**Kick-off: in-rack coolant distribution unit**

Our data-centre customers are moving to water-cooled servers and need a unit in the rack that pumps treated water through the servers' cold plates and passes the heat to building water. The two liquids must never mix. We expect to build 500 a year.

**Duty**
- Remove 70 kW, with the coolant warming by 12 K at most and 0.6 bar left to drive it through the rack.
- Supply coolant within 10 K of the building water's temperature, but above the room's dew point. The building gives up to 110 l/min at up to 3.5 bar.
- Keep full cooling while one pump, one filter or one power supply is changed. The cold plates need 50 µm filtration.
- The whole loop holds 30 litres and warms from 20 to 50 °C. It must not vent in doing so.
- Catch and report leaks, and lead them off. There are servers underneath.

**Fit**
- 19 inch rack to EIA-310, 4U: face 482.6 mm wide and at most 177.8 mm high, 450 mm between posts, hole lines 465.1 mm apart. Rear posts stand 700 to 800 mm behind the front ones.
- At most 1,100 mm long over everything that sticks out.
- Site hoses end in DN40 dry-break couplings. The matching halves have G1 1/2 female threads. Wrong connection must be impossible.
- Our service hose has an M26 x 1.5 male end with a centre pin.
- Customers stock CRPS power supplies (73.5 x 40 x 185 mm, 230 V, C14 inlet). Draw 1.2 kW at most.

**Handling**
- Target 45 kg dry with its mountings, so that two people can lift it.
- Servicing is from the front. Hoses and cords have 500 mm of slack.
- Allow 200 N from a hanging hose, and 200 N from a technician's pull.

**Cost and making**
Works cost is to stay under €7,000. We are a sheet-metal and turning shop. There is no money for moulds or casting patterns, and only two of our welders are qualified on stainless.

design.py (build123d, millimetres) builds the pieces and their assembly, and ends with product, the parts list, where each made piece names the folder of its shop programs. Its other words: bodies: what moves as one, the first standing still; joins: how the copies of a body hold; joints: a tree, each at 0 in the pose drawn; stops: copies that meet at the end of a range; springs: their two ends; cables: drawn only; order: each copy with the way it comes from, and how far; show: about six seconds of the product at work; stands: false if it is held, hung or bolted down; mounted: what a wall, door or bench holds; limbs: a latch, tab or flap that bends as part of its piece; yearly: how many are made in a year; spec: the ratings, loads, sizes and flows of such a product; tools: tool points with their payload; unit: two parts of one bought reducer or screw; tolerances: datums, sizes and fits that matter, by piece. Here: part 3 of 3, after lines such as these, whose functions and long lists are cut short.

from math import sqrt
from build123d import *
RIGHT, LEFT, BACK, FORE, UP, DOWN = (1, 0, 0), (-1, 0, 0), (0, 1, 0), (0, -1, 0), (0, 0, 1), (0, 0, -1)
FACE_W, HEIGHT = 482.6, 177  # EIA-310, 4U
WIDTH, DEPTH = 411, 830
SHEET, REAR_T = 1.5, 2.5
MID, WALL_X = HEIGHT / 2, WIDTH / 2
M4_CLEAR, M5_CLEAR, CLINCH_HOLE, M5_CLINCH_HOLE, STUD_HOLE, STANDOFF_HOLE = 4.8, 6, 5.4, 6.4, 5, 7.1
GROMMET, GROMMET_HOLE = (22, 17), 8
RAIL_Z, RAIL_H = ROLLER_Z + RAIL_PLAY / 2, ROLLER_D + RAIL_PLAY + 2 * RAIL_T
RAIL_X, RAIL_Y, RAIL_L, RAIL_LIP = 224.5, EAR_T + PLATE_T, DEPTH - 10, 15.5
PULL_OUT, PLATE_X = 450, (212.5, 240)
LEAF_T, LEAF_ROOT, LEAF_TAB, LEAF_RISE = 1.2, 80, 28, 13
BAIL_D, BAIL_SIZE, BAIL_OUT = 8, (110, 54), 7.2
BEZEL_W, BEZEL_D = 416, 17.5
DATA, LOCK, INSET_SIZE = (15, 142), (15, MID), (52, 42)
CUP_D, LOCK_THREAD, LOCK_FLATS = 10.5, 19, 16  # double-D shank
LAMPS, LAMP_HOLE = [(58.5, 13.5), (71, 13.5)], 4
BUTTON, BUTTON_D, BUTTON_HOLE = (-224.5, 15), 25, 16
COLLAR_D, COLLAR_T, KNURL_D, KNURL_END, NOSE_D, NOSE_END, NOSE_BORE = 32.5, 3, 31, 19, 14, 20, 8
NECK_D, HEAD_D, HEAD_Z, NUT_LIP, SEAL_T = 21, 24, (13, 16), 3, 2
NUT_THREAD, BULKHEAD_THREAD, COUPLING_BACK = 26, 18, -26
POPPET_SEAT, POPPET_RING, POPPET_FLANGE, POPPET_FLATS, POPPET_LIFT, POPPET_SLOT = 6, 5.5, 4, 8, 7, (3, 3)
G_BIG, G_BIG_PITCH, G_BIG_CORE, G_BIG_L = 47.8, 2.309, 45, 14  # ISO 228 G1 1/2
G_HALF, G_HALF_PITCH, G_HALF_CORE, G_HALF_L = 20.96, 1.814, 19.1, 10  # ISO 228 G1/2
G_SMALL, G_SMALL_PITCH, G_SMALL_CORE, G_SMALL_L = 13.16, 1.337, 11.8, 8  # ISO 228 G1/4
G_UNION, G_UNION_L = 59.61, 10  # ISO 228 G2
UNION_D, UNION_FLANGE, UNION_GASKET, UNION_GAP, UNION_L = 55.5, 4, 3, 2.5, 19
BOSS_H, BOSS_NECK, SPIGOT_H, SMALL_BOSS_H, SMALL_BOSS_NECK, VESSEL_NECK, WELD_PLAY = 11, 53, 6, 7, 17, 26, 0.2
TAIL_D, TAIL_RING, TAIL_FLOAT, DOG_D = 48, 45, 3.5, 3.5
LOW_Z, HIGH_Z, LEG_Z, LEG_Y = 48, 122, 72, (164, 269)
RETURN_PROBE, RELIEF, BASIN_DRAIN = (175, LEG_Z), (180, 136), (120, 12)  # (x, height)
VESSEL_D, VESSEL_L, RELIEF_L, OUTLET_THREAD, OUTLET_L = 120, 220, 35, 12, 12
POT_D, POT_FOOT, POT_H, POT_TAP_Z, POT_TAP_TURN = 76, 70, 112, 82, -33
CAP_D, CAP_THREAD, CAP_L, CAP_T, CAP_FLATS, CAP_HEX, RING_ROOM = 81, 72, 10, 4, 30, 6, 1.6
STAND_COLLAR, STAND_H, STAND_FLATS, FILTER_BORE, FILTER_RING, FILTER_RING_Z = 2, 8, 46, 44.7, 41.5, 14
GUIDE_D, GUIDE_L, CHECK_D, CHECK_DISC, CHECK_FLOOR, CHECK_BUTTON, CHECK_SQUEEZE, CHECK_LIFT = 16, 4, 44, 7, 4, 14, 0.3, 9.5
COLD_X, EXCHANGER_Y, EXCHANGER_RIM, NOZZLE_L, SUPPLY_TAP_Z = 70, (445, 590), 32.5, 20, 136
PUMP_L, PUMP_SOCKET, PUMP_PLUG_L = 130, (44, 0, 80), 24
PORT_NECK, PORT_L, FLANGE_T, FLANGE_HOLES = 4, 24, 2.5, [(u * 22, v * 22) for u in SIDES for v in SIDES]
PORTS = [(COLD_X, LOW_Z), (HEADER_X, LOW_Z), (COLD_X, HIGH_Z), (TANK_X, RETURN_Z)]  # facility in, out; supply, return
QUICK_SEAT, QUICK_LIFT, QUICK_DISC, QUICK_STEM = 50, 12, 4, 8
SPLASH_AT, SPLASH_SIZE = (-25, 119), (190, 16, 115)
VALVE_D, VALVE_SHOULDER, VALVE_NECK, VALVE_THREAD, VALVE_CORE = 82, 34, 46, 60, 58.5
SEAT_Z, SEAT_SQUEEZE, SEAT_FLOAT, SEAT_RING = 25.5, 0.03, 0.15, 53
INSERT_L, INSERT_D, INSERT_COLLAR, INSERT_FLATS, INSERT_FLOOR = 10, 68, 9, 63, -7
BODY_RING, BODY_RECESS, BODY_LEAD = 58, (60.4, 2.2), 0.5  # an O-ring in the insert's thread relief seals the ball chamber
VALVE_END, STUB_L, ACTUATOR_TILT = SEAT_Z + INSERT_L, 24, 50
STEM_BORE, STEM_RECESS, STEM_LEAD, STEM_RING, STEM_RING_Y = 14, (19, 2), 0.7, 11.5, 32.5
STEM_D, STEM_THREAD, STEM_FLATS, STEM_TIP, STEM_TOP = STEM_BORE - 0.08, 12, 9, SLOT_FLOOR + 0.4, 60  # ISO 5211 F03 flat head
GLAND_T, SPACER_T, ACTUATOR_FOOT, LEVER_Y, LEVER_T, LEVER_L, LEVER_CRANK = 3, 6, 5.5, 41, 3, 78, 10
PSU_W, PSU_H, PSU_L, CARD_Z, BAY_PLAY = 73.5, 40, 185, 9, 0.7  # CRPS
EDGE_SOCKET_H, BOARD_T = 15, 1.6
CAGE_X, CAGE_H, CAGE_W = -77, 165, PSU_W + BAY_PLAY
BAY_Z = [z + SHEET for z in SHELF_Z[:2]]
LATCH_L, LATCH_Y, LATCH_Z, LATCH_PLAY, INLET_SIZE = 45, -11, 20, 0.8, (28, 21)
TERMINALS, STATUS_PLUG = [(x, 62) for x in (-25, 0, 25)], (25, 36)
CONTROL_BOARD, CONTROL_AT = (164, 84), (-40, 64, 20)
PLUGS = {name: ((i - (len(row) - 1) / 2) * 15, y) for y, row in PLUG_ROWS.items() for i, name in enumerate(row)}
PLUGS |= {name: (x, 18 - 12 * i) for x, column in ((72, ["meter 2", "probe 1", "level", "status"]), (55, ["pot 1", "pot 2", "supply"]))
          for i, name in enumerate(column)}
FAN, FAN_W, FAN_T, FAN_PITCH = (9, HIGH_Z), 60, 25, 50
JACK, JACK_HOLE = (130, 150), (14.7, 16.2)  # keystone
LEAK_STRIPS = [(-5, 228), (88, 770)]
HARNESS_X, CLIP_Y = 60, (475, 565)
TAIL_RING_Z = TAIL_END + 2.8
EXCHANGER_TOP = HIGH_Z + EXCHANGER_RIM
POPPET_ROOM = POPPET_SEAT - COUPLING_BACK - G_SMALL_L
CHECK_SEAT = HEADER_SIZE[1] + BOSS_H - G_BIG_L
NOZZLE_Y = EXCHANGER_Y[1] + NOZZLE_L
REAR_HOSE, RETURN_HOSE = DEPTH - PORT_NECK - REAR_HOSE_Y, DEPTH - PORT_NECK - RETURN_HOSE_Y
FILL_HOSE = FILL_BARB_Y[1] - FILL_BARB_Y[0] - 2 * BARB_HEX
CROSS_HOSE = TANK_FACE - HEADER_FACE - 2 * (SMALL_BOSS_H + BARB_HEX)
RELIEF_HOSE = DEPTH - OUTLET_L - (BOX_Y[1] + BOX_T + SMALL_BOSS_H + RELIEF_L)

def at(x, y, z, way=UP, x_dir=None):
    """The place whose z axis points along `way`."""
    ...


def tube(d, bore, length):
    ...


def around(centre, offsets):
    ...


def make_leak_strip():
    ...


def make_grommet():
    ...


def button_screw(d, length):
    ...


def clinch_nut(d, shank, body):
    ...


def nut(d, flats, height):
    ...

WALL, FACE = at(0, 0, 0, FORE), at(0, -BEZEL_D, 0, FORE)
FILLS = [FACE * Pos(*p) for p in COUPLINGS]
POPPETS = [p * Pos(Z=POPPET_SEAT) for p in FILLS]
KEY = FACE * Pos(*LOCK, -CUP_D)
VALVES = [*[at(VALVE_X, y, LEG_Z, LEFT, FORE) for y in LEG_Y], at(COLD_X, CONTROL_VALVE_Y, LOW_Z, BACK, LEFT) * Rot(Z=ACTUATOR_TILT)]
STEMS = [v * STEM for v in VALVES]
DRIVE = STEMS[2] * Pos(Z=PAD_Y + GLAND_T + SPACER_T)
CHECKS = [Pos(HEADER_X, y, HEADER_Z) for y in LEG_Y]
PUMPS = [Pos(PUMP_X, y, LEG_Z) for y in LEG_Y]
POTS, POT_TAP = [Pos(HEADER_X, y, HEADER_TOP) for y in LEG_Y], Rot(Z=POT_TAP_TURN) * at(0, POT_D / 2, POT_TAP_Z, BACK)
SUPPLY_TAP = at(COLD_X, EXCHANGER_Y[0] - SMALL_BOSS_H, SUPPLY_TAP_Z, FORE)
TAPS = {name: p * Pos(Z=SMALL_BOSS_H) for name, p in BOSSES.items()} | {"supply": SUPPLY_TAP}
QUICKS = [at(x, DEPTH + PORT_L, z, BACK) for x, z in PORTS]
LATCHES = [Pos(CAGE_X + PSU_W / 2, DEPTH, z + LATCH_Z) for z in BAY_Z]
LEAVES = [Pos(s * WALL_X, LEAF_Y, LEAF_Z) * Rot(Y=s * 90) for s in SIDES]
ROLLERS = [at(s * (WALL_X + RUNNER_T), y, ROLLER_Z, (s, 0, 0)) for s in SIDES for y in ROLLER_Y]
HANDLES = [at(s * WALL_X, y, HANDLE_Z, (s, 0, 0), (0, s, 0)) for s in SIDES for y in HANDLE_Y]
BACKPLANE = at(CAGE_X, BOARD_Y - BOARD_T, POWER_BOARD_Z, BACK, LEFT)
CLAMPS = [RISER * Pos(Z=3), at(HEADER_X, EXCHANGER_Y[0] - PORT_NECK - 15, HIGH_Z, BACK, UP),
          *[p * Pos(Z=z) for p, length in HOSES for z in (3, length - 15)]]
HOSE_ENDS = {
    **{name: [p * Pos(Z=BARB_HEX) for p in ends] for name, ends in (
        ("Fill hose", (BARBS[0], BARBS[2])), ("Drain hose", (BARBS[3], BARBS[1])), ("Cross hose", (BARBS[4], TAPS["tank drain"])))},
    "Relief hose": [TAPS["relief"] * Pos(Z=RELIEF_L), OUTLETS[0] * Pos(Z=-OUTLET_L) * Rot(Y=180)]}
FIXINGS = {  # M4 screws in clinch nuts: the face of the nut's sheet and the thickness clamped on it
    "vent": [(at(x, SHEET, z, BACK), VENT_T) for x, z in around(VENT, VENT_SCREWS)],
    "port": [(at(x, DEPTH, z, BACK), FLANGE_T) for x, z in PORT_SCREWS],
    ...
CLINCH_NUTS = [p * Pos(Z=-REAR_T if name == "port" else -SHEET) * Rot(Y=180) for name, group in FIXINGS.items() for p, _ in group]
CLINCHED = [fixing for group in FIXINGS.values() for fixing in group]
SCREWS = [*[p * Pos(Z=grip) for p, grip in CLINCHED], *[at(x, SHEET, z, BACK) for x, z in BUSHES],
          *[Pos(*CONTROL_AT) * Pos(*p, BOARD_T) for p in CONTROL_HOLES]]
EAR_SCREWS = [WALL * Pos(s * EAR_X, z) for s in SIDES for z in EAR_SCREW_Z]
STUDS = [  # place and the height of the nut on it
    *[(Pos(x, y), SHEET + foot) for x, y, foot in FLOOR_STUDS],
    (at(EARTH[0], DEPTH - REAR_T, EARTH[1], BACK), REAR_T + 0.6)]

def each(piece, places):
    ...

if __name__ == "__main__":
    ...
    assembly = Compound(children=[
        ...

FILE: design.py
        *each(make_leak_strip(), [Pos(*p, SHEET) for p in LEAK_STRIPS]),  # Leak strip
        at(-WALL_X, *GROMMET, LEFT) * make_grommet(),  # Grommet-1

        *each(button_screw(4, 8), SCREWS),  # Screw
        *each(clinch_nut(4, CLINCH_HOLE, 7.9), CLINCH_NUTS),  # Clinch nut
        *each(tube(5, 0, 16), [p for p, _ in STUDS]),  # Stud
        *each(nut(5, 8, 6.2), [p * Pos(Z=z) for p, z in STUDS]),  # Nut
        STUDS[-1][0] * Pos(Z=REAR_T) * tube(10, 5.3, 0.6),  # Earth washer-1
    ])


# The product

def n(name, *numbers):
    return [f"{name}-{i}" for i in numbers or (1,)]


def run(name, first, last):
    return n(name, *range(first, last + 1))


def fixed(name, group):
    """The screws or clinch nuts of one group of fixings."""
    first = sum(len(FIXINGS[g]) for g in list(FIXINGS)[:list(FIXINGS).index(group)])
    return run(name, first + 1, first + len(FIXINGS[group]))


def point(place, x=0, y=0, z=0):
    return [round(v, 3) for v in (place * Pos(x, y, z)).position]


def axis(place, sign=1):
    return [round(sign * v, 6) for v in place.z_axis.direction]

def thread(male, d, pitch, z0, z1, place=Pos()):
    return {"male": male, "d": d, "pitch": pitch, "from": point(place, z=z0), "to": point(place, z=z1)}


def made(material, finish, *names):
    return {name: {"folder": name.lower().replace(" ", "_"), "material": material, "finish": finish} for name in names}


def bought(what, material, finish, grams, *threads, **more):
    return {"bought": what, "material": material, "finish": finish, "grams": grams, "threads": list(threads), **more}


def put(copies, way=UP, travel=30, **more):
    return {"put": copies, "from": way, "travel": travel, **more}


def lower(copies, *moves):
    """Comes down into the open chassis, and reaches its place by these moves, told from there outward."""
    return {"put": copies, "path": [*moves, (0, 0, HEIGHT)]}


def group(name, *steps):
    return {"group": name, "steps": list(steps)}


def joined(how, copies, hosts):
    return [[copy, hosts[i * len(hosts) // len(copies)], how] for i, copy in enumerate(copies)]


def joint(name, kind, place, span, sign=1, on="unit", **more):
    return {"name": name, "type": kind, "on": on, "moves": name, "at": point(place), "axis": axis(place, sign), "range": span, **more}


def held(datums, *features):
    return {"general": "ISO 2768-mK", "datums": datums, "features": list(features)}


def lead(d, *corners):
    """A sheathed cable of several cores along straight runs, rounded at the corners."""
    through, last = [], len(corners) - 2
    for i, (a, b) in enumerate(zip(map(Vector, corners), map(Vector, corners[1:]))):
        way = (b - a).normalized()
        cut = way * min(4 * d, 0.45 * (b - a).length)
        through += [["unit", list(a + cut * (i > 0)), list(way)], ["unit", list(b - cut * (i < last)), list(way)]]
    return {"d": d, "finish": "black rubber", "through": through}


def plug(name, height):
    """The first run of a cable, up from its plug on the control board."""
    x, y = around(CONTROL_AT, [PLUGS[name]])[0]
    return (x, y, CONTROL_AT[2] + BOARD_T + 5), (x, y, height)


def overhead(name, lane, x, y, z):
    """A cable from the control board, under the cover along x = lane, clear of pumps and filter caps, and down to its unit."""
    start, top = plug(name, HARNESS_Z)
    return lead(3.5, *dict.fromkeys([start, top, (lane, SPLASH_AT[1], HARNESS_Z), (lane, y, HARNESS_Z), (x, y, HARNESS_Z), (x, y, z)]))


def harness(lane, d, start, end, upright=True):
    """A cable that leaves an upright or a level plug, and passes beside the pumps and through the clips on the exchanger."""
    x, behind, high = HARNESS_X + 5.4 * (lane - 4), EXCHANGER_Y[1] + 10, HARNESS_Z + 12
    first, along = ((*start[:2], HARNESS_Z), 15) if upright else ((x, *start[1:]), 100)
    return lead(d, start, first, (x, start[1] + along, HARNESS_Z), (x, behind, HARNESS_Z),
                (end[0], behind, high), (end[0], end[1] + 10, high), end)


STAINLESS, BLACK, EPDM = "stainless steel 316", "#262626 paint", "rubber EPDM"
G_SMALL_MALE = thread(True, G_SMALL, G_SMALL_PITCH, 0, -G_SMALL_L)
G_BIG_MALE = thread(True, G_BIG, G_BIG_PITCH, -3, -G_BIG_L)
TOUCH = "7 inch touch panel computer 12 V 6 W"
KEY_SWITCH = "key switch M19 x 1, 16 across flats, 2 positions"
PUSH_SWITCH = "low snap-in push button switch 25 mm, momentary, 5 V"
SUPPLY = "CRPS power supply 230 V to 48 V 1600 W, self-cooled, with fuse, sprung latch, cord strap and C14 inlet"
SUPPLY_PARTS = ("Power supply", "Supply contacts", "Supply handle", "Cord strap", "Mains inlet")
ACTUATOR = "quarter-turn worm gear actuator 12 V 4 W 8 N m, modulating, ISO 5211 F03"
ROLLER = "ball-bearing track roller 32 x 8 on an M5 stud with thread lock, 1 kN"
HANDLE = "folding lifting handle 110 mm, 500 N"
QUICK_HALVES = {f"{loop} {sex}": f"dry-break coupling {sex} DN40 with sprung poppet and EPDM seals, {keys} keys, G1 1/2, 16 bar"
                for loop, sex, keys in (("Facility", "plug", 2), ("Facility", "socket", 2), ("Coolant", "socket", 3), ("Coolant", "plug", 3))}

PIECES = {
    **made("steel DC01", "zinc steel", "Base", "Front wall", "Rear wall", "Cover", "Lid", "Lid rib", "Bearer", "Strap",
           "Cage side", "Cage shelf", "Splash wall"),
    **made("structural steel S355", "zinc steel", "Rail", "Rail plate", "Runner", "Rail slider", "Post plate"),
    **made("steel DC01", BLACK, "Bezel", "Grille", "Vent screen", "Socket plate", "Lock cup", "Left ear", "Right ear"),
    **made("brass C360", "brass", "Coupling body", "Coupling collar", "Coupling nut", "Coupling poppet"),
    **made(STAINLESS, "stainless steel", "Tank", "Tank front", "Tank rear", "Return spigot", "Header", "Header end", "Pipe boss",
           "Small boss", "Filter pot", "Pot inlet", "Filter cap", "Check guide", "Valve body", "Ball", "Hose tail", "Stem",
           "Gland", "Lever", "Port", "Port flange", "Baffle", "Union tail", "Tail socket", "Valve stub", "Standpipe", "Vessel boss",
           "Header foot", "Actuator spacer"),
    **made("stainless steel 304", "stainless steel", "Check spring", "Coupling spring"),
    **made("stainless spring steel 301", "stainless steel", "Stop leaf"),
    **made("PTFE", "white plastic", "Seat", "Check poppet"),
    **made(EPDM, "black rubber", "Coupling seal", "Check seal"),
    **made("foam", "black rubber", "Pad"),  # closed-cell EPDM sponge
    **made("FR4", "green plastic", "Power board", "Control board"),
    "Touchscreen": bought(TOUCH, "PC-ABS V0", "#0c0c0e plastic", 280),
    "Display": bought(TOUCH, "glass", "#383b3a plastic", 40),
    "Data sockets": bought("panel-mount USB-A and HDMI sockets with leads", "steel", "nickel", 30, inside="black plastic"),
    "Key switch": bought(KEY_SWITCH, "zinc", "#1a1c1e paint", 50, thread(True, LOCK_THREAD, 1, 0, -16)),
    "Lock ring": bought(KEY_SWITCH, "brass", "nickel", 10),
    "Lock plug": bought(KEY_SWITCH, "brass", "nickel", 10),
    "Blue lamp": bought("snap-in LED indicator 4 mm, blue, 3 V 10 mA", "PC", "#1550e0 plastic", 1),
    "Green lamp": bought("snap-in LED indicator 4 mm, green, 2 V 10 mA", "PC", "#20c040 plastic", 1),
    "Power switch": bought(PUSH_SWITCH, "PA6", "black plastic", 3),
    "Power button": bought(PUSH_SWITCH, "PA6", "#2a2a2a plastic", 1),
    "Exchanger": bought("brazed plate heat exchanger, 60 plates, 80 kW, 30 bar", STAINLESS, "stainless steel", 8500,
                        *[thread(False, G_BIG, G_BIG_PITCH, 0, 3 - NOZZLE_L, at(x, NOZZLE_Y, z, BACK)) for x, z in PORTS[1:3]],
                        thread(True, G_UNION, G_BIG_PITCH, 0, -G_BIG_L, at(COLD_X, NOZZLE_Y, LOW_Z, BACK)),
                        thread(False, G_SMALL, G_SMALL_PITCH, 0, -12, SUPPLY_TAP)),
    "Pump": bought("brushless wet-rotor pump 48 V 450 W, 95 l/min at 1.5 bar, liquid cooled, G2 x 130", "PPS-GF40", "black plastic", 2000,
                   *[thread(True, G_UNION, G_BIG_PITCH, PUMP_L / 2, PUMP_L / 2 - G_BIG_L, at(0, 0, 0, way)) for way in (LEFT, RIGHT)],
                   thread(True, 23, 1, 8, 0, at(*PUMP_SOCKET, RIGHT))),
    "Pump plug": bought("M23 cable plug, power and signal, 20 A", "PA6 V0", "black plastic", 40, thread(False, 23, 1, 0, 8)),
    "Expansion vessel": bought("diaphragm expansion vessel 2 l, G1/2, 10 bar, charged to 0.15 bar", STAINLESS, "stainless steel", 900,
                               thread(True, G_HALF, G_HALF_PITCH, 0, -G_HALF_L)),
    **{name: bought(what, STAINLESS, "stainless steel", 950 if "socket" in name else 600, thread(False, G_BIG, G_BIG_PITCH, 1 - G_BIG_L, 0))
       for name, what in QUICK_HALVES.items()},
    **{f"{name} poppet": bought(what, STAINLESS, "stainless steel", 55) for name, what in QUICK_HALVES.items()},
    "Roller stud": bought(ROLLER, "steel", "zinc steel", 18, thread(True, 5, 0.8, 0, -6.5)),
    "Roller": bought(ROLLER, "bearing steel 100Cr6", "steel", 35),
    "Handle plate": bought(HANDLE, "steel", "zinc steel", 55),
    "Lifting handle": bought(HANDLE, "steel", "zinc steel", 95),
    "Union nut": bought("pump union nut G2", STAINLESS, "stainless steel", 180, thread(False, G_UNION, G_BIG_PITCH, UNION_GAP + G_UNION_L, 0)),
    "Union gasket": bought("flat gasket 55 x 42 x 3 for a G2 union", EPDM, "black rubber", 4),
    "Actuator": bought(ACTUATOR, "aluminium", "orange paint", 400),
    "Actuator shaft": bought(ACTUATOR, "steel", "steel", 20),
    "Flow meter": bought("vortex flow and temperature sensor G1 1/2, 5 V, 200 l/min", "PPS-GF40", "dark grey plastic", 220, G_BIG_MALE),
    "Filter": bought("pleated mesh filter element 50 micron, 52 x 76, with bail", STAINLESS, "stainless steel", 110),
    "Relief valve": bought("relief and vent valve G1/4, 0.7 bar, with 8 mm outlet barb", STAINLESS, "stainless steel", 50, G_SMALL_MALE),
    "Level switch": bought("optical level sensor G1/4, 5 V", STAINLESS, "stainless steel", 35, G_SMALL_MALE),
    "Probe": bought("pressure and temperature sensor G1/4, 5 V, 6 bar", STAINLESS, "stainless steel", 60, G_SMALL_MALE),
    "Barb": bought("hose barb G1/4 x 8", STAINLESS, "stainless steel", 14, G_SMALL_MALE),
    "Pressure sensor": bought("pressure sensor G1/4, 5 V, 6 bar", STAINLESS, "stainless steel", 45, G_SMALL_MALE),
    "Drain check": bought("hose barb G1/4 x 8 with non-return valve, opens at 0.01 bar", STAINLESS, "stainless steel", 16, G_SMALL_MALE),
    "Bleed valve": bought("air bleed plug G1/4", STAINLESS, "stainless steel", 15, G_SMALL_MALE),
    "Wall outlet": bought("bulkhead hose union M12 x 1, 8 mm barbs", STAINLESS, "stainless steel", 20, thread(True, OUTLET_THREAD, 1, 0, -OUTLET_L)),
    "Dog screw": bought("dog point set screw ISO 4028 M5 x 10, thread lock", STAINLESS, "stainless steel", 1, thread(True, 5, 0.8, 0, -7.3)),
    "Elbow hose": bought("reinforced EPDM elbow hose 40 x 50, 10 bar, 90 degrees", EPDM, "black rubber", 110),
    "Rear hose": bought(f"reinforced EPDM hose 40 x 50, 10 bar, {REAR_HOSE} long", EPDM, "black rubber", 130),
    "Return hose": bought(f"reinforced EPDM hose 40 x 50, 10 bar, {RETURN_HOSE} long", EPDM, "black rubber", 350),
    **{f"{name} hose": bought(f"reinforced EPDM hose 8 x 13, 10 bar, {length:.0f} long", EPDM, "black rubber", round(length / 10))
       for name, length in (("Fill", FILL_HOSE), ("Drain", 340), ("Cross", CROSS_HOSE), ("Relief", RELIEF_HOSE))},
    "Hose clamp": bought("worm drive hose clamp DIN 3017 40-60 x 12", "stainless steel 304", "stainless steel", 25),
    "Small clamp": bought("ear hose clamp 13.3", "stainless steel 304", "stainless steel", 2),

    "Power supply": bought(SUPPLY, "steel", "zinc steel", 900),
    "Supply contacts": bought(SUPPLY, "FR4", "gold", 3),
    "Supply handle": bought(SUPPLY, "PC-ABS V0", "black plastic", 3),
    "Cord strap": bought(SUPPLY, "PA6 V0", "black plastic", 1),
    "Mains inlet": bought(SUPPLY, "PA6 V0", "black plastic", 8),
    "Supply latch": bought(SUPPLY, "spring steel", "stainless steel", 4, flexible=True),
    "Edge socket": bought("CRPS card edge socket 2 x 25, upright", "PBT-GF30 V0", "black plastic", 12),
    "Fan": bought("fan 60 x 25 12 V 4 W 38 CFM", "PBT-GF30 V0", "black plastic", 80),
    "Network jack": bought("RJ45 keystone jack, snap-in", "PC V0", "black plastic", 8),
    "Leak strip": bought("self-adhesive leak sensing strip 210 x 6", "PVC", "yellow plastic", 3),
    "Harness clip": bought("self-adhesive hinged flat cable clip 50 wide", "PA6 V0", "white plastic", 3),
    "Grommet": bought("grommet 3 x 8 x 1.5", EPDM, "black rubber", 1),
    "Earth washer": bought("toothed washer DIN 6798 M5", "spring steel", "zinc steel", 0.3),
    "Bulkhead nut": bought("bulkhead nut M18 x 1", "brass", "brass", 12, thread(False, BULKHEAD_THREAD, 1, 0, 6)),
    "Lock nut": bought("panel nut M19 x 1", "brass", "nickel", 7, thread(False, LOCK_THREAD, 1, 0, 4)),
    "Weld bush": bought("tapped weld stud ISO 13918 IT M4 x 16", "mild steel S235", "steel", 4, thread(False, 4, 0.7, 0, 8)),
    "Weld stud": bought("weld stud ISO 13918 PT M3 x 8", "mild steel S235", "steel", 0.5, thread(True, 3, 0.5, 0, 8)),
    "Ear screw": bought("button head screw M5 x 10 with captive wide washer", "steel", "zinc steel", 5, thread(True, 5, 0.8, 0, -RAIL_Y)),

    **{name: {"bought": size} for name, size in {
        "Screw": "ISO7380 M4x8", "Gland screw": "ISO4762 M5x8", "Actuator screw": "ISO4762 M5x20", "Rail screw": "ISO4762 M5x6",
        "Fan screw": "TAPPING 4.8x13", "Clinch nut": "CLINCH M4", "Roller nut": "CLINCH M5", "Stud": "STUD M5x16", "Outlet nut": "ISO4035 M12x1",
        "Standoff": "STANDOFF M4x20", "Nut": "ISO7040 M5", "Small nut": "ISO10511 M3", "Lever nut": "ISO10511 M12x1.25"}.items()},
    **{f"{name} O-ring": {"bought": f"ORING {size}", "material": EPDM}
       for name, size in (("Filter", "41.5x2"), ("Poppet", "5.5x1.5"), ("Stem", "11.5x1.5"), ("Seat", "53x2"), ("Cap", "72x2"), ("Tail", "45x2"),
                          ("Body", "58x1.5"))},
}
PIECES["Valve body"]["threads"] = [thread(False, VALVE_THREAD, 1.5, VALVE_END - BODY_RECESS[1], SEAT_Z - 1)]
PIECES["Stem"]["threads"] = [thread(True, STEM_THREAD, 1.25, STEM_TOP, LEVER_Y + 1.5)]
PIECES["Hose tail"]["threads"] = PIECES["Tail socket"]["threads"] = [thread(True, VALVE_THREAD, 1.5, -2, -INSERT_L)]
PIECES["Standpipe"]["threads"] = [G_BIG_MALE]
PIECES["Port"]["threads"] = [thread(True, G_BIG, G_BIG_PITCH, PORT_L, PORT_L - G_BIG_L)]
PIECES["Pipe boss"]["threads"] = [thread(False, G_BIG, G_BIG_PITCH, BOSS_H, BOSS_H - G_BIG_L)]
PIECES["Filter pot"]["threads"] = [thread(False, CAP_THREAD, 1.5, POT_H - RING_ROOM, POT_H - CAP_L - 2)]
PIECES["Filter cap"]["threads"] = [thread(True, CAP_THREAD, 1.5, -2, -CAP_L)]

MOVING = {
    **{f"valve {i}": [f"{name}-{i}" for name in ("Ball", "Stem", "Stem O-ring", "Lever", "Lever nut")] for i in (1, 2)},
    "control": ["Ball-3", "Stem-3", "Stem O-ring-3", "Actuator shaft-1"],
    **{f"check {i}": n("Check poppet", i) + n("Check seal", i) for i in (1, 2)},
    **{f"port {i}": n(f"{name} poppet") for i, name in enumerate(QUICK_HALVES, 1)},
    **{f"roller {i}": n("Roller", i) for i in range(1, len(ROLLERS) + 1)},
    **{f"handle {i}": n("Lifting handle", i) for i in (1, 2, 3, 4)},
    **{f"poppet {i}": n("Coupling poppet", i) + n("Poppet O-ring", i) for i in (1, 2)},
    **{f"sleeve {i}": n("Coupling nut", i) for i in (1, 2)},
    **{f"supply {i}": [f"{name}-{i}" for name in SUPPLY_PARTS] for i in (1, 2)},
    **{f"latch {i}": n("Supply latch", i) for i in (1, 2)},
    **{f"ear screw {i}": n("Ear screw", i) for i in (1, 2, 3, 4)},
    "key": n("Lock plug"), "button": n("Power button")}
RAILS = [f"{name}-{i}" for name in ("Rail", "Rail plate", "Rail slider", "Post plate") for i in (1, 2)] + run("Rail screw", 1, 8)


def valve_steps(i):
    """Fills a valve body that has been welded."""
    flow, stem = axis(VALVES[i - 1]), axis(STEMS[i - 1])
    return [*[put(n(name, i), flow, 70) for name in ("Seat O-ring", "Seat", "Ball")], put([f"@stem {i}"], stem),
            put(n("Seat", i + 3), flow), put(n("Seat O-ring", i + 3), flow), put([f"@tail {i}"], flow),
            put(n("Gland", i), stem), put(n("Gland screw", 2 * i - 1, 2 * i), stem)]


def side_steps(i, name, way):
    rollers = range(4 * i - 3, 4 * i + 1)
    return [put([f"{name.title()} ear-1", f"Runner-{i}", f"Stop leaf-{i}"], way),
            put(n("Handle plate", 2 * i - 1, 2 * i) + n("Lifting handle", 2 * i - 1, 2 * i), way),
            put(fixed("Screw", name), way), put(n("Roller stud", *rollers) + n("Roller", *rollers), way)]


def coupling_steps(i):
    return [group(f"poppet {i}", put(n("Coupling poppet", i)), put(n("Poppet O-ring", i), FORE)),
            group(f"coupling {i}", put(n("Coupling body", i)), put(n("Coupling seal", i), FORE),
                  *[put([copy], BACK, 50) for copy in (f"Coupling nut-{i}", f"Coupling collar-{i}", f"@poppet {i}", f"Coupling spring-{i}", f"Barb-{i}")])]


HOSE_COPIES = n("Elbow hose") + run("Rear hose", 1, 3) + n("Return hose")
SPIGOTS = ["Return spigot-2", "Exchanger-1", "Hose tail-1", "Port-1", "Flow meter-1", "Port-2", "Flow meter-2", "Port-3", "Return spigot-1", "Port-4"]
SMALL_HOSES = [f"{name}-1" for name in HOSE_ENDS]
SMALL_SPIGOTS = [*n("Barb", 1, 3, 4, 2, 5), "Drain check-1", "Relief valve-1", "Wall outlet-1"]
BEZEL_SCREWS, CONTROL_SCREWS = run("Screw", len(CLINCHED) + 1, len(CLINCHED) + 4), run("Screw", len(CLINCHED) + 5, len(SCREWS))
ORDER = [
    *[group(f"tail {i}", put(n("Union tail", i)), *[put(n(name, i), RIGHT, 50) for name in ("Union nut", "Tail O-ring", "Tail socket", "Body O-ring")],
            put(n("Dog screw", 2 * i - 1), DOWN), put(n("Dog screw", 2 * i))) for i in (1, 2)],
    group("tail 3", put(n("Hose tail")), put(n("Body O-ring", 3), FORE)),
    *[group(f"stem {i}", put(n("Stem", i)), put(n("Stem O-ring", i), axis(p, -1))) for i, p in enumerate(STEMS, 1)],
    group("control valve", put(n("Valve stub")), put(n("Union nut", 5), BACK, 50), put(n("Valve body", 3), BACK), *valve_steps(3),
          put(n("Union gasket", 5), FORE)),
    *[step for i in (1, 2) for step in coupling_steps(i)],
    *[group(f"hose {i}", put([copy]), put(n("Hose clamp", 2 * i - 1), axis(CLAMPS[2 * i - 2], -1)), put(n("Hose clamp", 2 * i), axis(CLAMPS[2 * i - 1])))
      for i, copy in enumerate(HOSE_COPIES, 1)],
    *[group(name.lower(), put(n(name)), *[put(n("Small clamp", 2 * i + k), axis(p, -1), 12) for k, p in enumerate(ends, 1)])
      for i, (name, ends) in enumerate(HOSE_ENDS.items())],
    *[group(f"port {i}", put(n("Port", i)), put(n("Port flange", i), FORE, 40)) for i in (1, 2, 3, 4)],
    *[group(f"pot {i}", put(n("Pot inlet", i)), put(n("Union nut", i + 2), LEFT, 50), put(n("Filter pot", i), LEFT),
            put(n("Small boss", i + 8), axis(TAPS[f"pot {i}"]))) for i in (1, 2)],
    *[group(f"check {i}", put(n("Check poppet", i)), put(n("Check seal", i))) for i in (1, 2)],
    *[group(f"standpipe {i}", put(n("Standpipe", i)), put(n("Filter O-ring", i))) for i in (1, 2)],
    group("header", put(n("Header")), put(n("Header end", 1), FORE), put(n("Header end", 2), BACK),
          put(n("Check guide", 1, 2) + n("Header foot", 1, 2), DOWN), put(n("Small boss", 7, 8), RIGHT),
          put([*n("Pipe boss", 1, 2), "Small boss-6", "Return spigot-2"]), put(["@pot 1"]), put(["@pot 2"]),
          put(n("Check spring", 1, 2), UP, 160), *[put([f"@{name} {i}"], UP, 160) for name in ("check", "standpipe") for i in (1, 2)],
          *[put(n(name, 1, 2), UP, 100) for name in ("Filter", "Cap O-ring", "Filter cap", "Bleed valve")],
          put(n("Probe", 2), UP, 40), put(n("Pressure sensor", 1, 2), axis(POT_TAP)), put(n("Barb", 4, 5), RIGHT), put(["@drain hose"], RIGHT),
          put(["@hose 1"]), *[put([copy], BACK) for copy in ("Exchanger-1", "Flow meter-1", "Flow meter-2", "@control valve")],
          *[put([f"@hose {i}"], BACK) for i in (2, 3, 4)], put(n("Harness clip", 1, 2))),
    group("tank front", put(n("Tank front")), put(n("Small boss", 3, 4), FORE)),
    group("tank rear", put(n("Tank rear")), put(["Return spigot-1", "Small boss-5"], BACK)),
    group("pipework", put(n("Tank")), put(n("Baffle"), FORE, 290), put(["@tank front"], FORE), put(["@tank rear"], BACK),
          put(n("Small boss", 1, 2) + n("Vessel boss"), LEFT), put(n("Valve body", 1, 2), LEFT),
          put(["Level switch-1", "Drain check-1"], LEFT, 40), *valve_steps(1), *valve_steps(2),
          put(["Barb-3", "Probe-1"], FORE, 40), put(n("Relief valve"), BACK), put(["@hose 5"], BACK), put(["@relief hose"], BACK),
          put(["@fill hose"], FORE), put(["@cross hose"], LEFT), put(["@header"], LEFT, 300)),
    group("lid", put(n("Lid")), put(n("Lid rib"), DOWN)),
    group("power board", put(n("Power board")), put(n("Edge socket", 1, 2), BACK)),
    group("cage", put(n("Cage side", 1)), put(n("Cage shelf", 1, 2, 3), RIGHT), put(n("Cage side", 2), RIGHT),
          put(fixed("Clinch nut", "cage"), FORE, 5), put(fixed("Clinch nut", "board"), BACK, 5),
          put(["@power board"], FORE), put(fixed("Screw", "board"), FORE)),
    group("front", put(n("Bezel")), put(["Grille-1", "Socket plate-1", "Lock cup-1"], BACK),
          put(run("Weld bush", 1, 4) + run("Weld stud", 1, 6), BACK), put(["Touchscreen-1", "Display-1"], BACK),
          put(n("Data sockets"), BACK), put(run("Small nut", 1, 6), BACK),
          put(["Key switch-1", "Lock ring-1", "Lock plug-1"], FORE, 40), put(n("Lock nut"), BACK),
          put(["Blue lamp-1", "Green lamp-1"], FORE), put(["@coupling 1"], FORE, 50), put(["@coupling 2"], FORE, 50),
          put(n("Bulkhead nut", 1, 2), BACK, 50)),
    group("unit", put(n("Base")), put(["Bearer-1", "Splash wall-1"]), put(n("Front wall"), FORE), put(n("Rear wall"), BACK),
          lower(fixed("Clinch nut", "left") + run("Roller nut", 1, 4), (15, 0, 0)), lower(fixed("Clinch nut", "port"), (0, -15, 0)),
          lower(fixed("Clinch nut", "right") + run("Roller nut", 5, 8), (-15, 0, 0)), put(fixed("Clinch nut", "vent"), FORE),
          put(run("Stud", 1, 10) + run("Standoff", 1, 4), DOWN), put(n("Stud", 11), FORE),
          put(n("Pad", 1, 2, 3) + n("Leak strip", 1, 2)), put(n("Grommet"), LEFT), put(["@pipework"], UP, 180),
          lower(n("Union gasket", 1, 2), (-30, 0, 0)), lower(n("Union gasket", 3, 4), (30, 0, 0)),
          *[lower(n("Pump", i), (0.7, 0, 0)) | {"aside": {
              f"Union nut-{i}": [G_UNION_L + 1, 0, 0], f"Union nut-{i + 2}": [-G_UNION_L, 0, 0],
              f"Union tail-{i}": [3, 0, 0], f"Union gasket-{i}": [3, 0, 0], f"Tail O-ring-{i}": [3, 0, 0]}} for i in (1, 2)],
          put(n("Lever", 1, 2) + n("Strap", 1, 2), UP, 180), put(n("Lever nut", 1, 2) + n("Nut", 3, 5, 6, 7, 8), UP, 180),
          lower(n("Pump plug", 1, 2), (12, 0, 0)), lower(n("Nut", 1), (0, 0, 13), (0, -20, 0), (-75, 0, 0)), lower(n("Nut", 2), (0, 0, 13), (-45, 0, 0)),
          lower(n("Nut", 4), (0, 0, 13), (45, 0, 0)), lower(n("Expansion vessel"), (-G_HALF_L - 1, 0, 0)), lower(n("Pressure sensor", 3), (0, -10, 0)),
          *[put([f"@port {i}"], BACK) for i in (1, 2, 3, 4)], put(fixed("Screw", "port") + n("Earth washer"), BACK), put(n("Nut", 11), BACK),
          *[put([f"{name}-1", f"{name} poppet-1"], BACK) for name in QUICK_HALVES],
          lower(n("Outlet nut", 1), (-25, 0, 0), (0, -20, 0)), lower(n("Outlet nut", 2), (0, -20, 0)), put(n("Wall outlet", 1, 2), BACK),
          *[lower(copies, Vector(axis(DRIVE)) * way, (0, 0, 24), (-5, 0, 5))
            for copies, way in ((n("Actuator spacer"), 40), (["Actuator-1", "Actuator shaft-1"], 15))],
          put(n("Actuator screw", 1, 2), axis(DRIVE), 75),
          lower(["@cage"], (0, -REAR_T - 0.5, 0)), put(n("Nut", 9, 10), UP, 180), put(fixed("Screw", "cage"), BACK),
          put(["Fan-1", "Network jack-1"], FORE), put(run("Fan screw", 1, 4), BACK), put(n("Control board")), put(CONTROL_SCREWS),
          lower(n("Vent screen"), (0, 14, 0)), lower(fixed("Screw", "vent"), (0, 22, 0)),
          put(["@front"], FORE, 50), lower(BEZEL_SCREWS, (0, 22, 0)), put(["@lid"]), put(n("Cover")),
          *side_steps(1, "left", LEFT), *side_steps(2, "right", RIGHT), put(["Power switch-1", "Power button-1"], FORE)),
    *[group(f"slider {i}", put(n("Rail slider", i)), put(n("Post plate", i), BACK)) for i in (1, 2)],
    put(n("Rail", 1, 2)), put(n("Rail plate", 1, 2), FORE), put(["@slider 1"], LEFT), put(["@slider 2"], RIGHT),
    put(n("Rail screw", 1, 2), LEFT), put(n("Rail screw", 3, 4), RIGHT), put(run("Rail screw", 5, 8), BACK),
    put(["@unit"], FORE, 980), put(run("Ear screw", 1, 4), FORE),
    *[put(MOVING[f"supply {i}"] + MOVING[f"latch {i}"], BACK, 200) for i in (1, 2)]]
COPIES = [copy for item in ORDER for step in item.get("steps", [item]) for copy in step["put"] if copy[0] != "@"]

FEEDS = [point(BACKPLANE, x, y + 4, BOARD_T + 4) for x, y in TERMINALS]
METER_Y, SCREEN_BACK, LEFT_LANE, RIGHT_LANE = NOZZLE_Y + 31, 14 - BEZEL_D, -112, 90
PUMP_LEADS = [point(p * at(*PUMP_SOCKET, RIGHT), z=PUMP_PLUG_L + 1) for p in PUMPS]
HARNESS_Z, DATA_Y = EXCHANGER_TOP + 4.5, 52
REAR_UNITS = {"power": FEEDS[2], "status": point(BACKPLANE, *STATUS_PLUG, BOARD_T + 6), "valve": point(DRIVE, 28, -50, 45),
              "fan": (FAN[0], DEPTH - 20, FAN[1] + FAN_W / 2), "leak 2": (25, LEAK_STRIPS[1][1], 2 * SHEET),
              **{f"meter {i}": (PORTS[i][0], METER_Y, PORTS[i][1] + 34) for i in (1, 2)}}
CABLES = [
    *[harness(len(REAR_UNITS) + i, 6, start, FEEDS[i], upright=False) for i, start in enumerate(PUMP_LEADS[::-1])],
    *[harness(i, 3.5, plug(name, 0)[0], end) for i, (name, end) in enumerate(REAR_UNITS.items())],
    *[overhead(f"pump {i}", PUMP_LEADS[0][0] + 1, *end) for i, end in enumerate(PUMP_LEADS, 1)],
    *[overhead(name, lane, *point(TAPS[name], z=length))
      for name, lane, length in (("probe 2", LEFT_LANE, 40), ("pot 1", LEFT_LANE, 36), ("pot 2", LEFT_LANE, 36), ("supply", RIGHT_LANE, 36), ("level", RIGHT_LANE, 26))],
    overhead("leak 1", LEFT_LANE, -80, LEAK_STRIPS[0][1], 2 * SHEET),
    lead(3.5, *plug("probe 1", LEG_Z), (120, 40, LEG_Z), (RETURN_PROBE[0], 40, LEG_Z), point(TAPS["probe 1"], z=40)),
    lead(3.5, *plug("screen", 100), (plug("screen", 0)[0][0], SCREEN_BACK, 100)),
    lead(3, *plug("key", MID), (LOCK[0], 40, MID), point(KEY, z=-24)),
    *[lead(2.5, *plug(name, 85), (x, 15, 85), (x, -5, 85), (x, -5, z), (x, 10 - BEZEL_D, z)) for name, (x, z) in zip(("blue", "green"), LAMPS)],
    lead(2.8, *plug("button", 42), (-135, GROMMET[0], 42), (-180, *GROMMET), (BUTTON[0] + 4, *GROMMET), (BUTTON[0] + 4, 5, GROMMET[1])),
    lead(5, (DATA[0], 7.5, DATA[1]), (DATA[0], DATA_Y, DATA[1]), (-45, DATA_Y, DATA[1]), (-45, SCREEN_BACK, DATA[1])),
    lead(5, (JACK[0], DEPTH - 28, JACK[1]), (JACK[0], DEPTH - 50, JACK[1]), (108, DEPTH - 75, 152), (108, DATA_Y, 152), (-70, DATA_Y, 152), (-70, SCREEN_BACK, 152))]
MOUTHS = [point(p, 11, 0, QUICK_SEAT + 10) for p in QUICKS]
COUPLED = {f"port {i}": QUICK_LIFT for i in (1, 2, 3, 4)}
RUNNING = COUPLED | {"check 1": CHECK_LIFT, "check 2": CHECK_LIFT}

product = {
    "name": "In-rack coolant distribution unit, 4U, 80 kW",
    "yearly": 500,
    "pieces": PIECES,
    "bodies": {"rails": RAILS, "unit": [c for c in COPIES if c not in sum(MOVING.values(), RAILS)], **MOVING},

    "joins": [  # TIG seams, spot welds on the rib, stud welds on the bezel; pipe threads take sealant, gland and actuator screws thread lock
        *joined("weld", ["Front wall-1", "Rear wall-1", "Bearer-1", "Splash wall-1"], n("Base")), ["Lid rib-1", "Lid-1", "weld"],
        *joined("weld", n("Rail plate", 1, 2), n("Rail", 1, 2)), *joined("weld", n("Post plate", 1, 2), n("Rail slider", 1, 2)),
        *joined("weld", ["Grille-1", "Socket plate-1", "Lock cup-1", *run("Weld bush", 1, 4), *run("Weld stud", 1, 4)], n("Bezel")),
        *joined("weld", n("Weld stud", 5, 6), n("Socket plate")),
        *joined("weld", ["Baffle-1", "Tank front-1", "Tank rear-1", "Vessel boss-1", *n("Valve body", 1, 2), *n("Small boss", 1, 2)], n("Tank")),
        *joined("weld", n("Small boss", 3, 4), n("Tank front")), *joined("weld", ["Return spigot-1", "Small boss-5"], n("Tank rear")),
        *joined("weld", ["Return spigot-2", *n("Small boss", 6, 7, 8), *n("Filter pot", 1, 2), *n("Header end", 1, 2), *n("Header foot", 1, 2),
                         *n("Pipe boss", 1, 2), *n("Check guide", 1, 2)], n("Header")),
        *joined("weld", ["Pot inlet-1", "Small boss-9", "Pot inlet-2", "Small boss-10"], n("Filter pot", 1, 2)),
        ["Valve stub-1", "Valve body-3", "weld"], *joined("weld", run("Port flange", 1, 4), run("Port", 1, 4)),
        *[j for i in (1, 2) for j in joined("weld", n("Cage shelf", 1, 2, 3), n("Cage side", i))],
        *joined("press", fixed("Clinch nut", "left") + fixed("Clinch nut", "right") + run("Roller nut", 1, 8)
                + run("Stud", 1, 10) + run("Standoff", 1, 4), n("Base")),
        *joined("press", fixed("Clinch nut", "vent"), n("Front wall")),
        *joined("press", fixed("Clinch nut", "port") + n("Stud", 11), n("Rear wall")),
        *[j for name in ("cage", "board") for j in joined("press", fixed("Clinch nut", name), n("Cage side", 1, 2))],
        *joined("press", n("Coupling seal", 1, 2), n("Coupling body", 1, 2)),  # stretched over the nose
        *joined("clamp", run("Hose clamp", 1, 10), HOSE_COPIES),
        *joined("clamp", SPIGOTS, HOSE_COPIES), *joined("clamp", SMALL_SPIGOTS, SMALL_HOSES), *joined("clamp", run("Small clamp", 1, 8), SMALL_HOSES),
        *joined("snap", ["Blue lamp-1", "Green lamp-1"], n("Bezel")),
        ["Power switch-1", "Left ear-1", "snap"], ["Network jack-1", "Rear wall-1", "snap"],
        *joined("glue", n("Pad", 1, 2), n("Bearer")), *joined("glue", n("Harness clip", 1, 2), n("Exchanger")), ["Display-1", "Touchscreen-1", "glue"],
        *joined("glue", n("Leak strip", 1, 2) + n("Pad", 3), n("Base")), *joined("solder", n("Edge socket", 1, 2), n("Power board"))],

    "joints": [
        *[joint(f"ear screw {i}", "screw", p, [0, 2880], on="rails", pitch=0.8, comes_out=True) for i, p in enumerate(EAR_SCREWS, 1)],
        joint("unit", "slide", at(0, DEPTH / 2, RAIL_Z, FORE), [0, PULL_OUT], on="rails", after={f"ear screw {i}": 2880 for i in (1, 2, 3, 4)}),
        *[{"name": f"roller {i}", "type": "hinge", "on": "unit", "moves": f"roller {i}", "at": point(p, z=5), "axis": axis(p)} for i, p in enumerate(ROLLERS, 1)],
        *[joint(f"handle {i}", "hinge", p * at(0, 0, BAIL_OUT, LEFT), [0, 180], holds_by="hand") for i, p in enumerate(HANDLES, 1)],
        *[joint(f"port {i}", "slide", p, [0, QUICK_LIFT], -1) for i, p in enumerate(QUICKS, 1)],
        *[joint(f"valve {i}", "hinge", STEMS[i - 1], [0, 90], -1, holds_by=[f"Seat-{i}", f"Ball-{i}"]) for i in (1, 2)],
        joint("control", "hinge", STEMS[2], [0, 90], -1, holds_by=["Actuator-1", "Actuator shaft-1"]),  # its end stops are in the actuator
        *[joint(f"check {i}", "slide", p * Pos(Z=CHECK_SEAT), [0, CHECK_LIFT], -1) for i, p in enumerate(CHECKS, 1)],
        *[joint(f"poppet {i}", "slide", p, [0, POPPET_LIFT], -1) for i, p in enumerate(FILLS, 1)],
        *[joint(f"sleeve {i}", "turn-slide", p, {"slide": [0, HEAD_Z[0] - COLLAR_T - NUT_LIP]}, holds_by="hand") for i, p in enumerate(FILLS, 1)],
        *[joint(f"supply {i}", "slide", at(CAGE_X, DEPTH, z + PSU_H / 2, BACK), [0, 200], comes_out=True, after={f"latch {i}": 4})
          for i, z in enumerate(BAY_Z, 1)],
        *[joint(f"latch {i}", "hinge", p * Pos(Y=-LATCH_L), [0, 4], on=f"supply {i}") for i, p in enumerate(LATCHES, 1)],
        joint("key", "hinge", KEY, [0, 90], -1, holds_by=["Key switch-1", "Lock plug-1"]),
        joint("button", "slide", WALL * Pos(*BUTTON), [0, 0.7], -1)],
    "limbs": [{"name": f"release {i}", "of": f"Stop leaf-{i}", "box": [[-14, -LEAF_TAB - 1, -1], [14, LEAF_ROOT, LEAF_RISE + 2]],
               "at": point(p, 0, LEAF_ROOT, LEAF_T / 2), "axis": axis(p * Rot(Y=90)), "range": [0, 4.5]} for i, p in enumerate(LEAVES, 1)],
    "stops": [
        {"joint": "unit", "at": 0, "between": ["Left ear-1", "Rail plate-1"]},
        {"joint": "unit", "at": PULL_OUT, "between": ["release 1", "Rail plate-1"]},
        *[{"joint": f"{name} {i}", "at": end, "between": [f"{mover}-{i}", stop]} for i in (1, 2) for name, end, mover, stop in (
            ("valve", 0, "Lever", f"Gland screw-{2 * i}"), ("valve", 90, "Lever", f"Gland screw-{2 * i - 1}"),
            ("check", 0, "Check seal", f"Standpipe-{i}"), ("check", CHECK_LIFT, "Check poppet", f"Check guide-{i}"),
            ("poppet", 0, "Coupling poppet", f"Coupling body-{i}"), ("poppet", POPPET_LIFT, "Coupling poppet", f"Barb-{i}"))]],
    "springs": [
        *[{"copy": f"Check spring-{i}", "from": ["unit", point(p, z=GUIDE_L)], "to": [f"check {i}", point(p, z=CHECK_SEAT - CHECK_DISC)]}
          for i, p in enumerate(CHECKS, 1)],
        *[{"copy": f"Coupling spring-{i}", "from": ["unit", point(p, z=-POPPET_ROOM)], "to": [f"poppet {i}", point(p, z=-POPPET_FLANGE)]}
          for i, p in enumerate(POPPETS, 1)]],
    "cables": CABLES,
    "order": ORDER,
    "show": [{"move": {"sleeve 1.slide": 7, "sleeve 1.turn": 360}, "seconds": 0.8}, {"move": {"sleeve 1.slide": 0, "sleeve 1.turn": 0}, "seconds": 0.6},
             {"move": {"key": 90}, "seconds": 0.6}, {"move": {"button": 0.7}, "seconds": 0.2}, {"move": {"button": 0}, "seconds": 0.2},
             {"light": True, "seconds": 0.8}, {"move": {"check 1": CHECK_LIFT, "check 2": CHECK_LIFT, "control": 45}, "seconds": 0.8},
             {"move": {"latch 2": 4}, "seconds": 0.2}, {"move": {"supply 2": 150}, "seconds": 1}, {"move": {"supply 2": 0}, "seconds": 1},
             {"move": {"latch 2": 0}, "seconds": 0.2}],
    "stands": False,
    "mounted": n("Rail plate", 1, 2) + n("Post plate", 1, 2),
    "tolerances": {
        "Valve body": held([(32, 0, VALVE_END), (VALVE_CORE / 2, 0, 0)],
                           {"at": (VALVE_CORE / 2, 0, 0), "size": "H8"}, {"at": (24, 0, -SEAT_Z), "place": 0.04, "ra": 0.8},
                           {"at": (BODY_RECESS[0] / 2, 0, VALVE_END - 1), "size": "H8", "ra": 0.8},
                           {"at": (STEM_BORE / 2, STEM_RING_Y, 0), "size": "H8", "position": 0.1, "ra": 0.8}),
        "Stem": held([(6, 0, LEVER_Y), (STEM_D / 2, 0, STEM_RING_Y + 2)],
                     {"at": (STEM_D / 2, 0, STEM_RING_Y + 2), "size": "h8"}, {"at": (STEM_RING / 2, 0, STEM_RING_Y), "size": "h9", "ra": 0.8}),
        "Seat": held([(22, 0, SEAT_Z - SEAT_FLOAT)], {"at": (28, 0, SEAT_Z - RING_ROOM), "place": 0.05}),
        "Hose tail": held([(32, 0, 0)], {"at": (24, 0, -INSERT_L), "place": 0.04, "ra": 0.8}, {"at": (BODY_RING / 2, 0, -1), "size": "h9", "ra": 0.8}),
        "Tail socket": held([(32, 0, 0)], {"at": (24, 0, -INSERT_L), "place": 0.04, "ra": 0.8}, {"at": (TAIL_D / 2 + 0.1, 0, -2), "size": "H8", "ra": 0.8},
                            {"at": (BODY_RING / 2, 0, -1), "size": "h9", "ra": 0.8}),
        "Union tail": held([(26.5, 0, -UNION_FLANGE)], {"at": (TAIL_RING / 2, 0, TAIL_RING_Z), "size": "h9", "ra": 0.8}),
        "Standpipe": held([(25, 0, 0)], {"at": (FILTER_RING / 2, 0, FILTER_RING_Z), "size": "h9", "ra": 0.8},
                          {"at": (20, 0, -G_BIG_L), "place": 0.1, "ra": 0.8}),
        "Coupling body": held([(9.5, 0, COLLAR_T)], {"at": (NOSE_BORE / 2, 0, HEAD_Z[0]), "size": "H8", "ra": 0.8}),
        "Coupling poppet": held([(5, 0, 0)], {"at": (POPPET_RING / 2, 0, 3), "size": "h9", "ra": 0.8}),
        "Filter pot": held([(CAP_D / 2 - 1, 0, POT_H)], {"at": (CAP_THREAD / 2 + 1.5, 0, POT_H - RING_ROOM), "place": 0.05, "ra": 0.8})},
    "spec": {
        "size": [FACE_W, None, HEIGHT], "grams": 62000, "volts": 230, "watts": 980,
        "mates": [["Left ear-1", "rack 19 4U"], ["Rail plate-1", "rack 19 rail"], ["Cage shelf-1", "CRPS bay"], ["Power supply-1", "CRPS"], ["Mains inlet-1", "C14"],
                  ["Network jack-1", "RJ45 jack"], ["Rear wall-1", "keystone hole"], ["Rear wall-1", "fan 60 seat"]],
        "swap": {"pull": FORE, "grip": "Bezel-1", "release": "release 1", "tools": True,  # both leaves are pressed together
                 "undo": run("Ear screw", 1, 4)},
        "loads": [{"in": "Tank-1", "bar": 0.7}, {"in": "Header-1", "bar": 2.2}, {"in": "Filter pot-1", "bar": 2.2}, {"in": "Valve body-3", "bar": 4.1},
                  {"joint": "control", "newton_metres": 8}, {"joint": "valve 1", "newtons": 150},
                  {"on": "Bezel-1", "newtons": 250, "way": RIGHT}, {"on": "Facility plug-1", "newtons": 250, "way": DOWN}],
        "air": {"in": FORE, "watts": 90, "rise": 15},
        "loop": {"of": "water", "lpm": 95, "bar": 2.2},
        "flows": [
            {"of": "water", "bar": 2.2, "lpm": 95, "in": MOUTHS[3], "out": MOUTHS[2],  # 0.7 bar at most ahead of the pumps
             "open": RUNNING, "shut": RUNNING | {"valve 1": 90, "valve 2": 90}},
            {"of": "water", "bar": 4.1, "lpm": 95, "in": MOUTHS[0], "out": MOUTHS[1], "open": COUPLED, "shut": COUPLED | {"control": 90}}]},
}
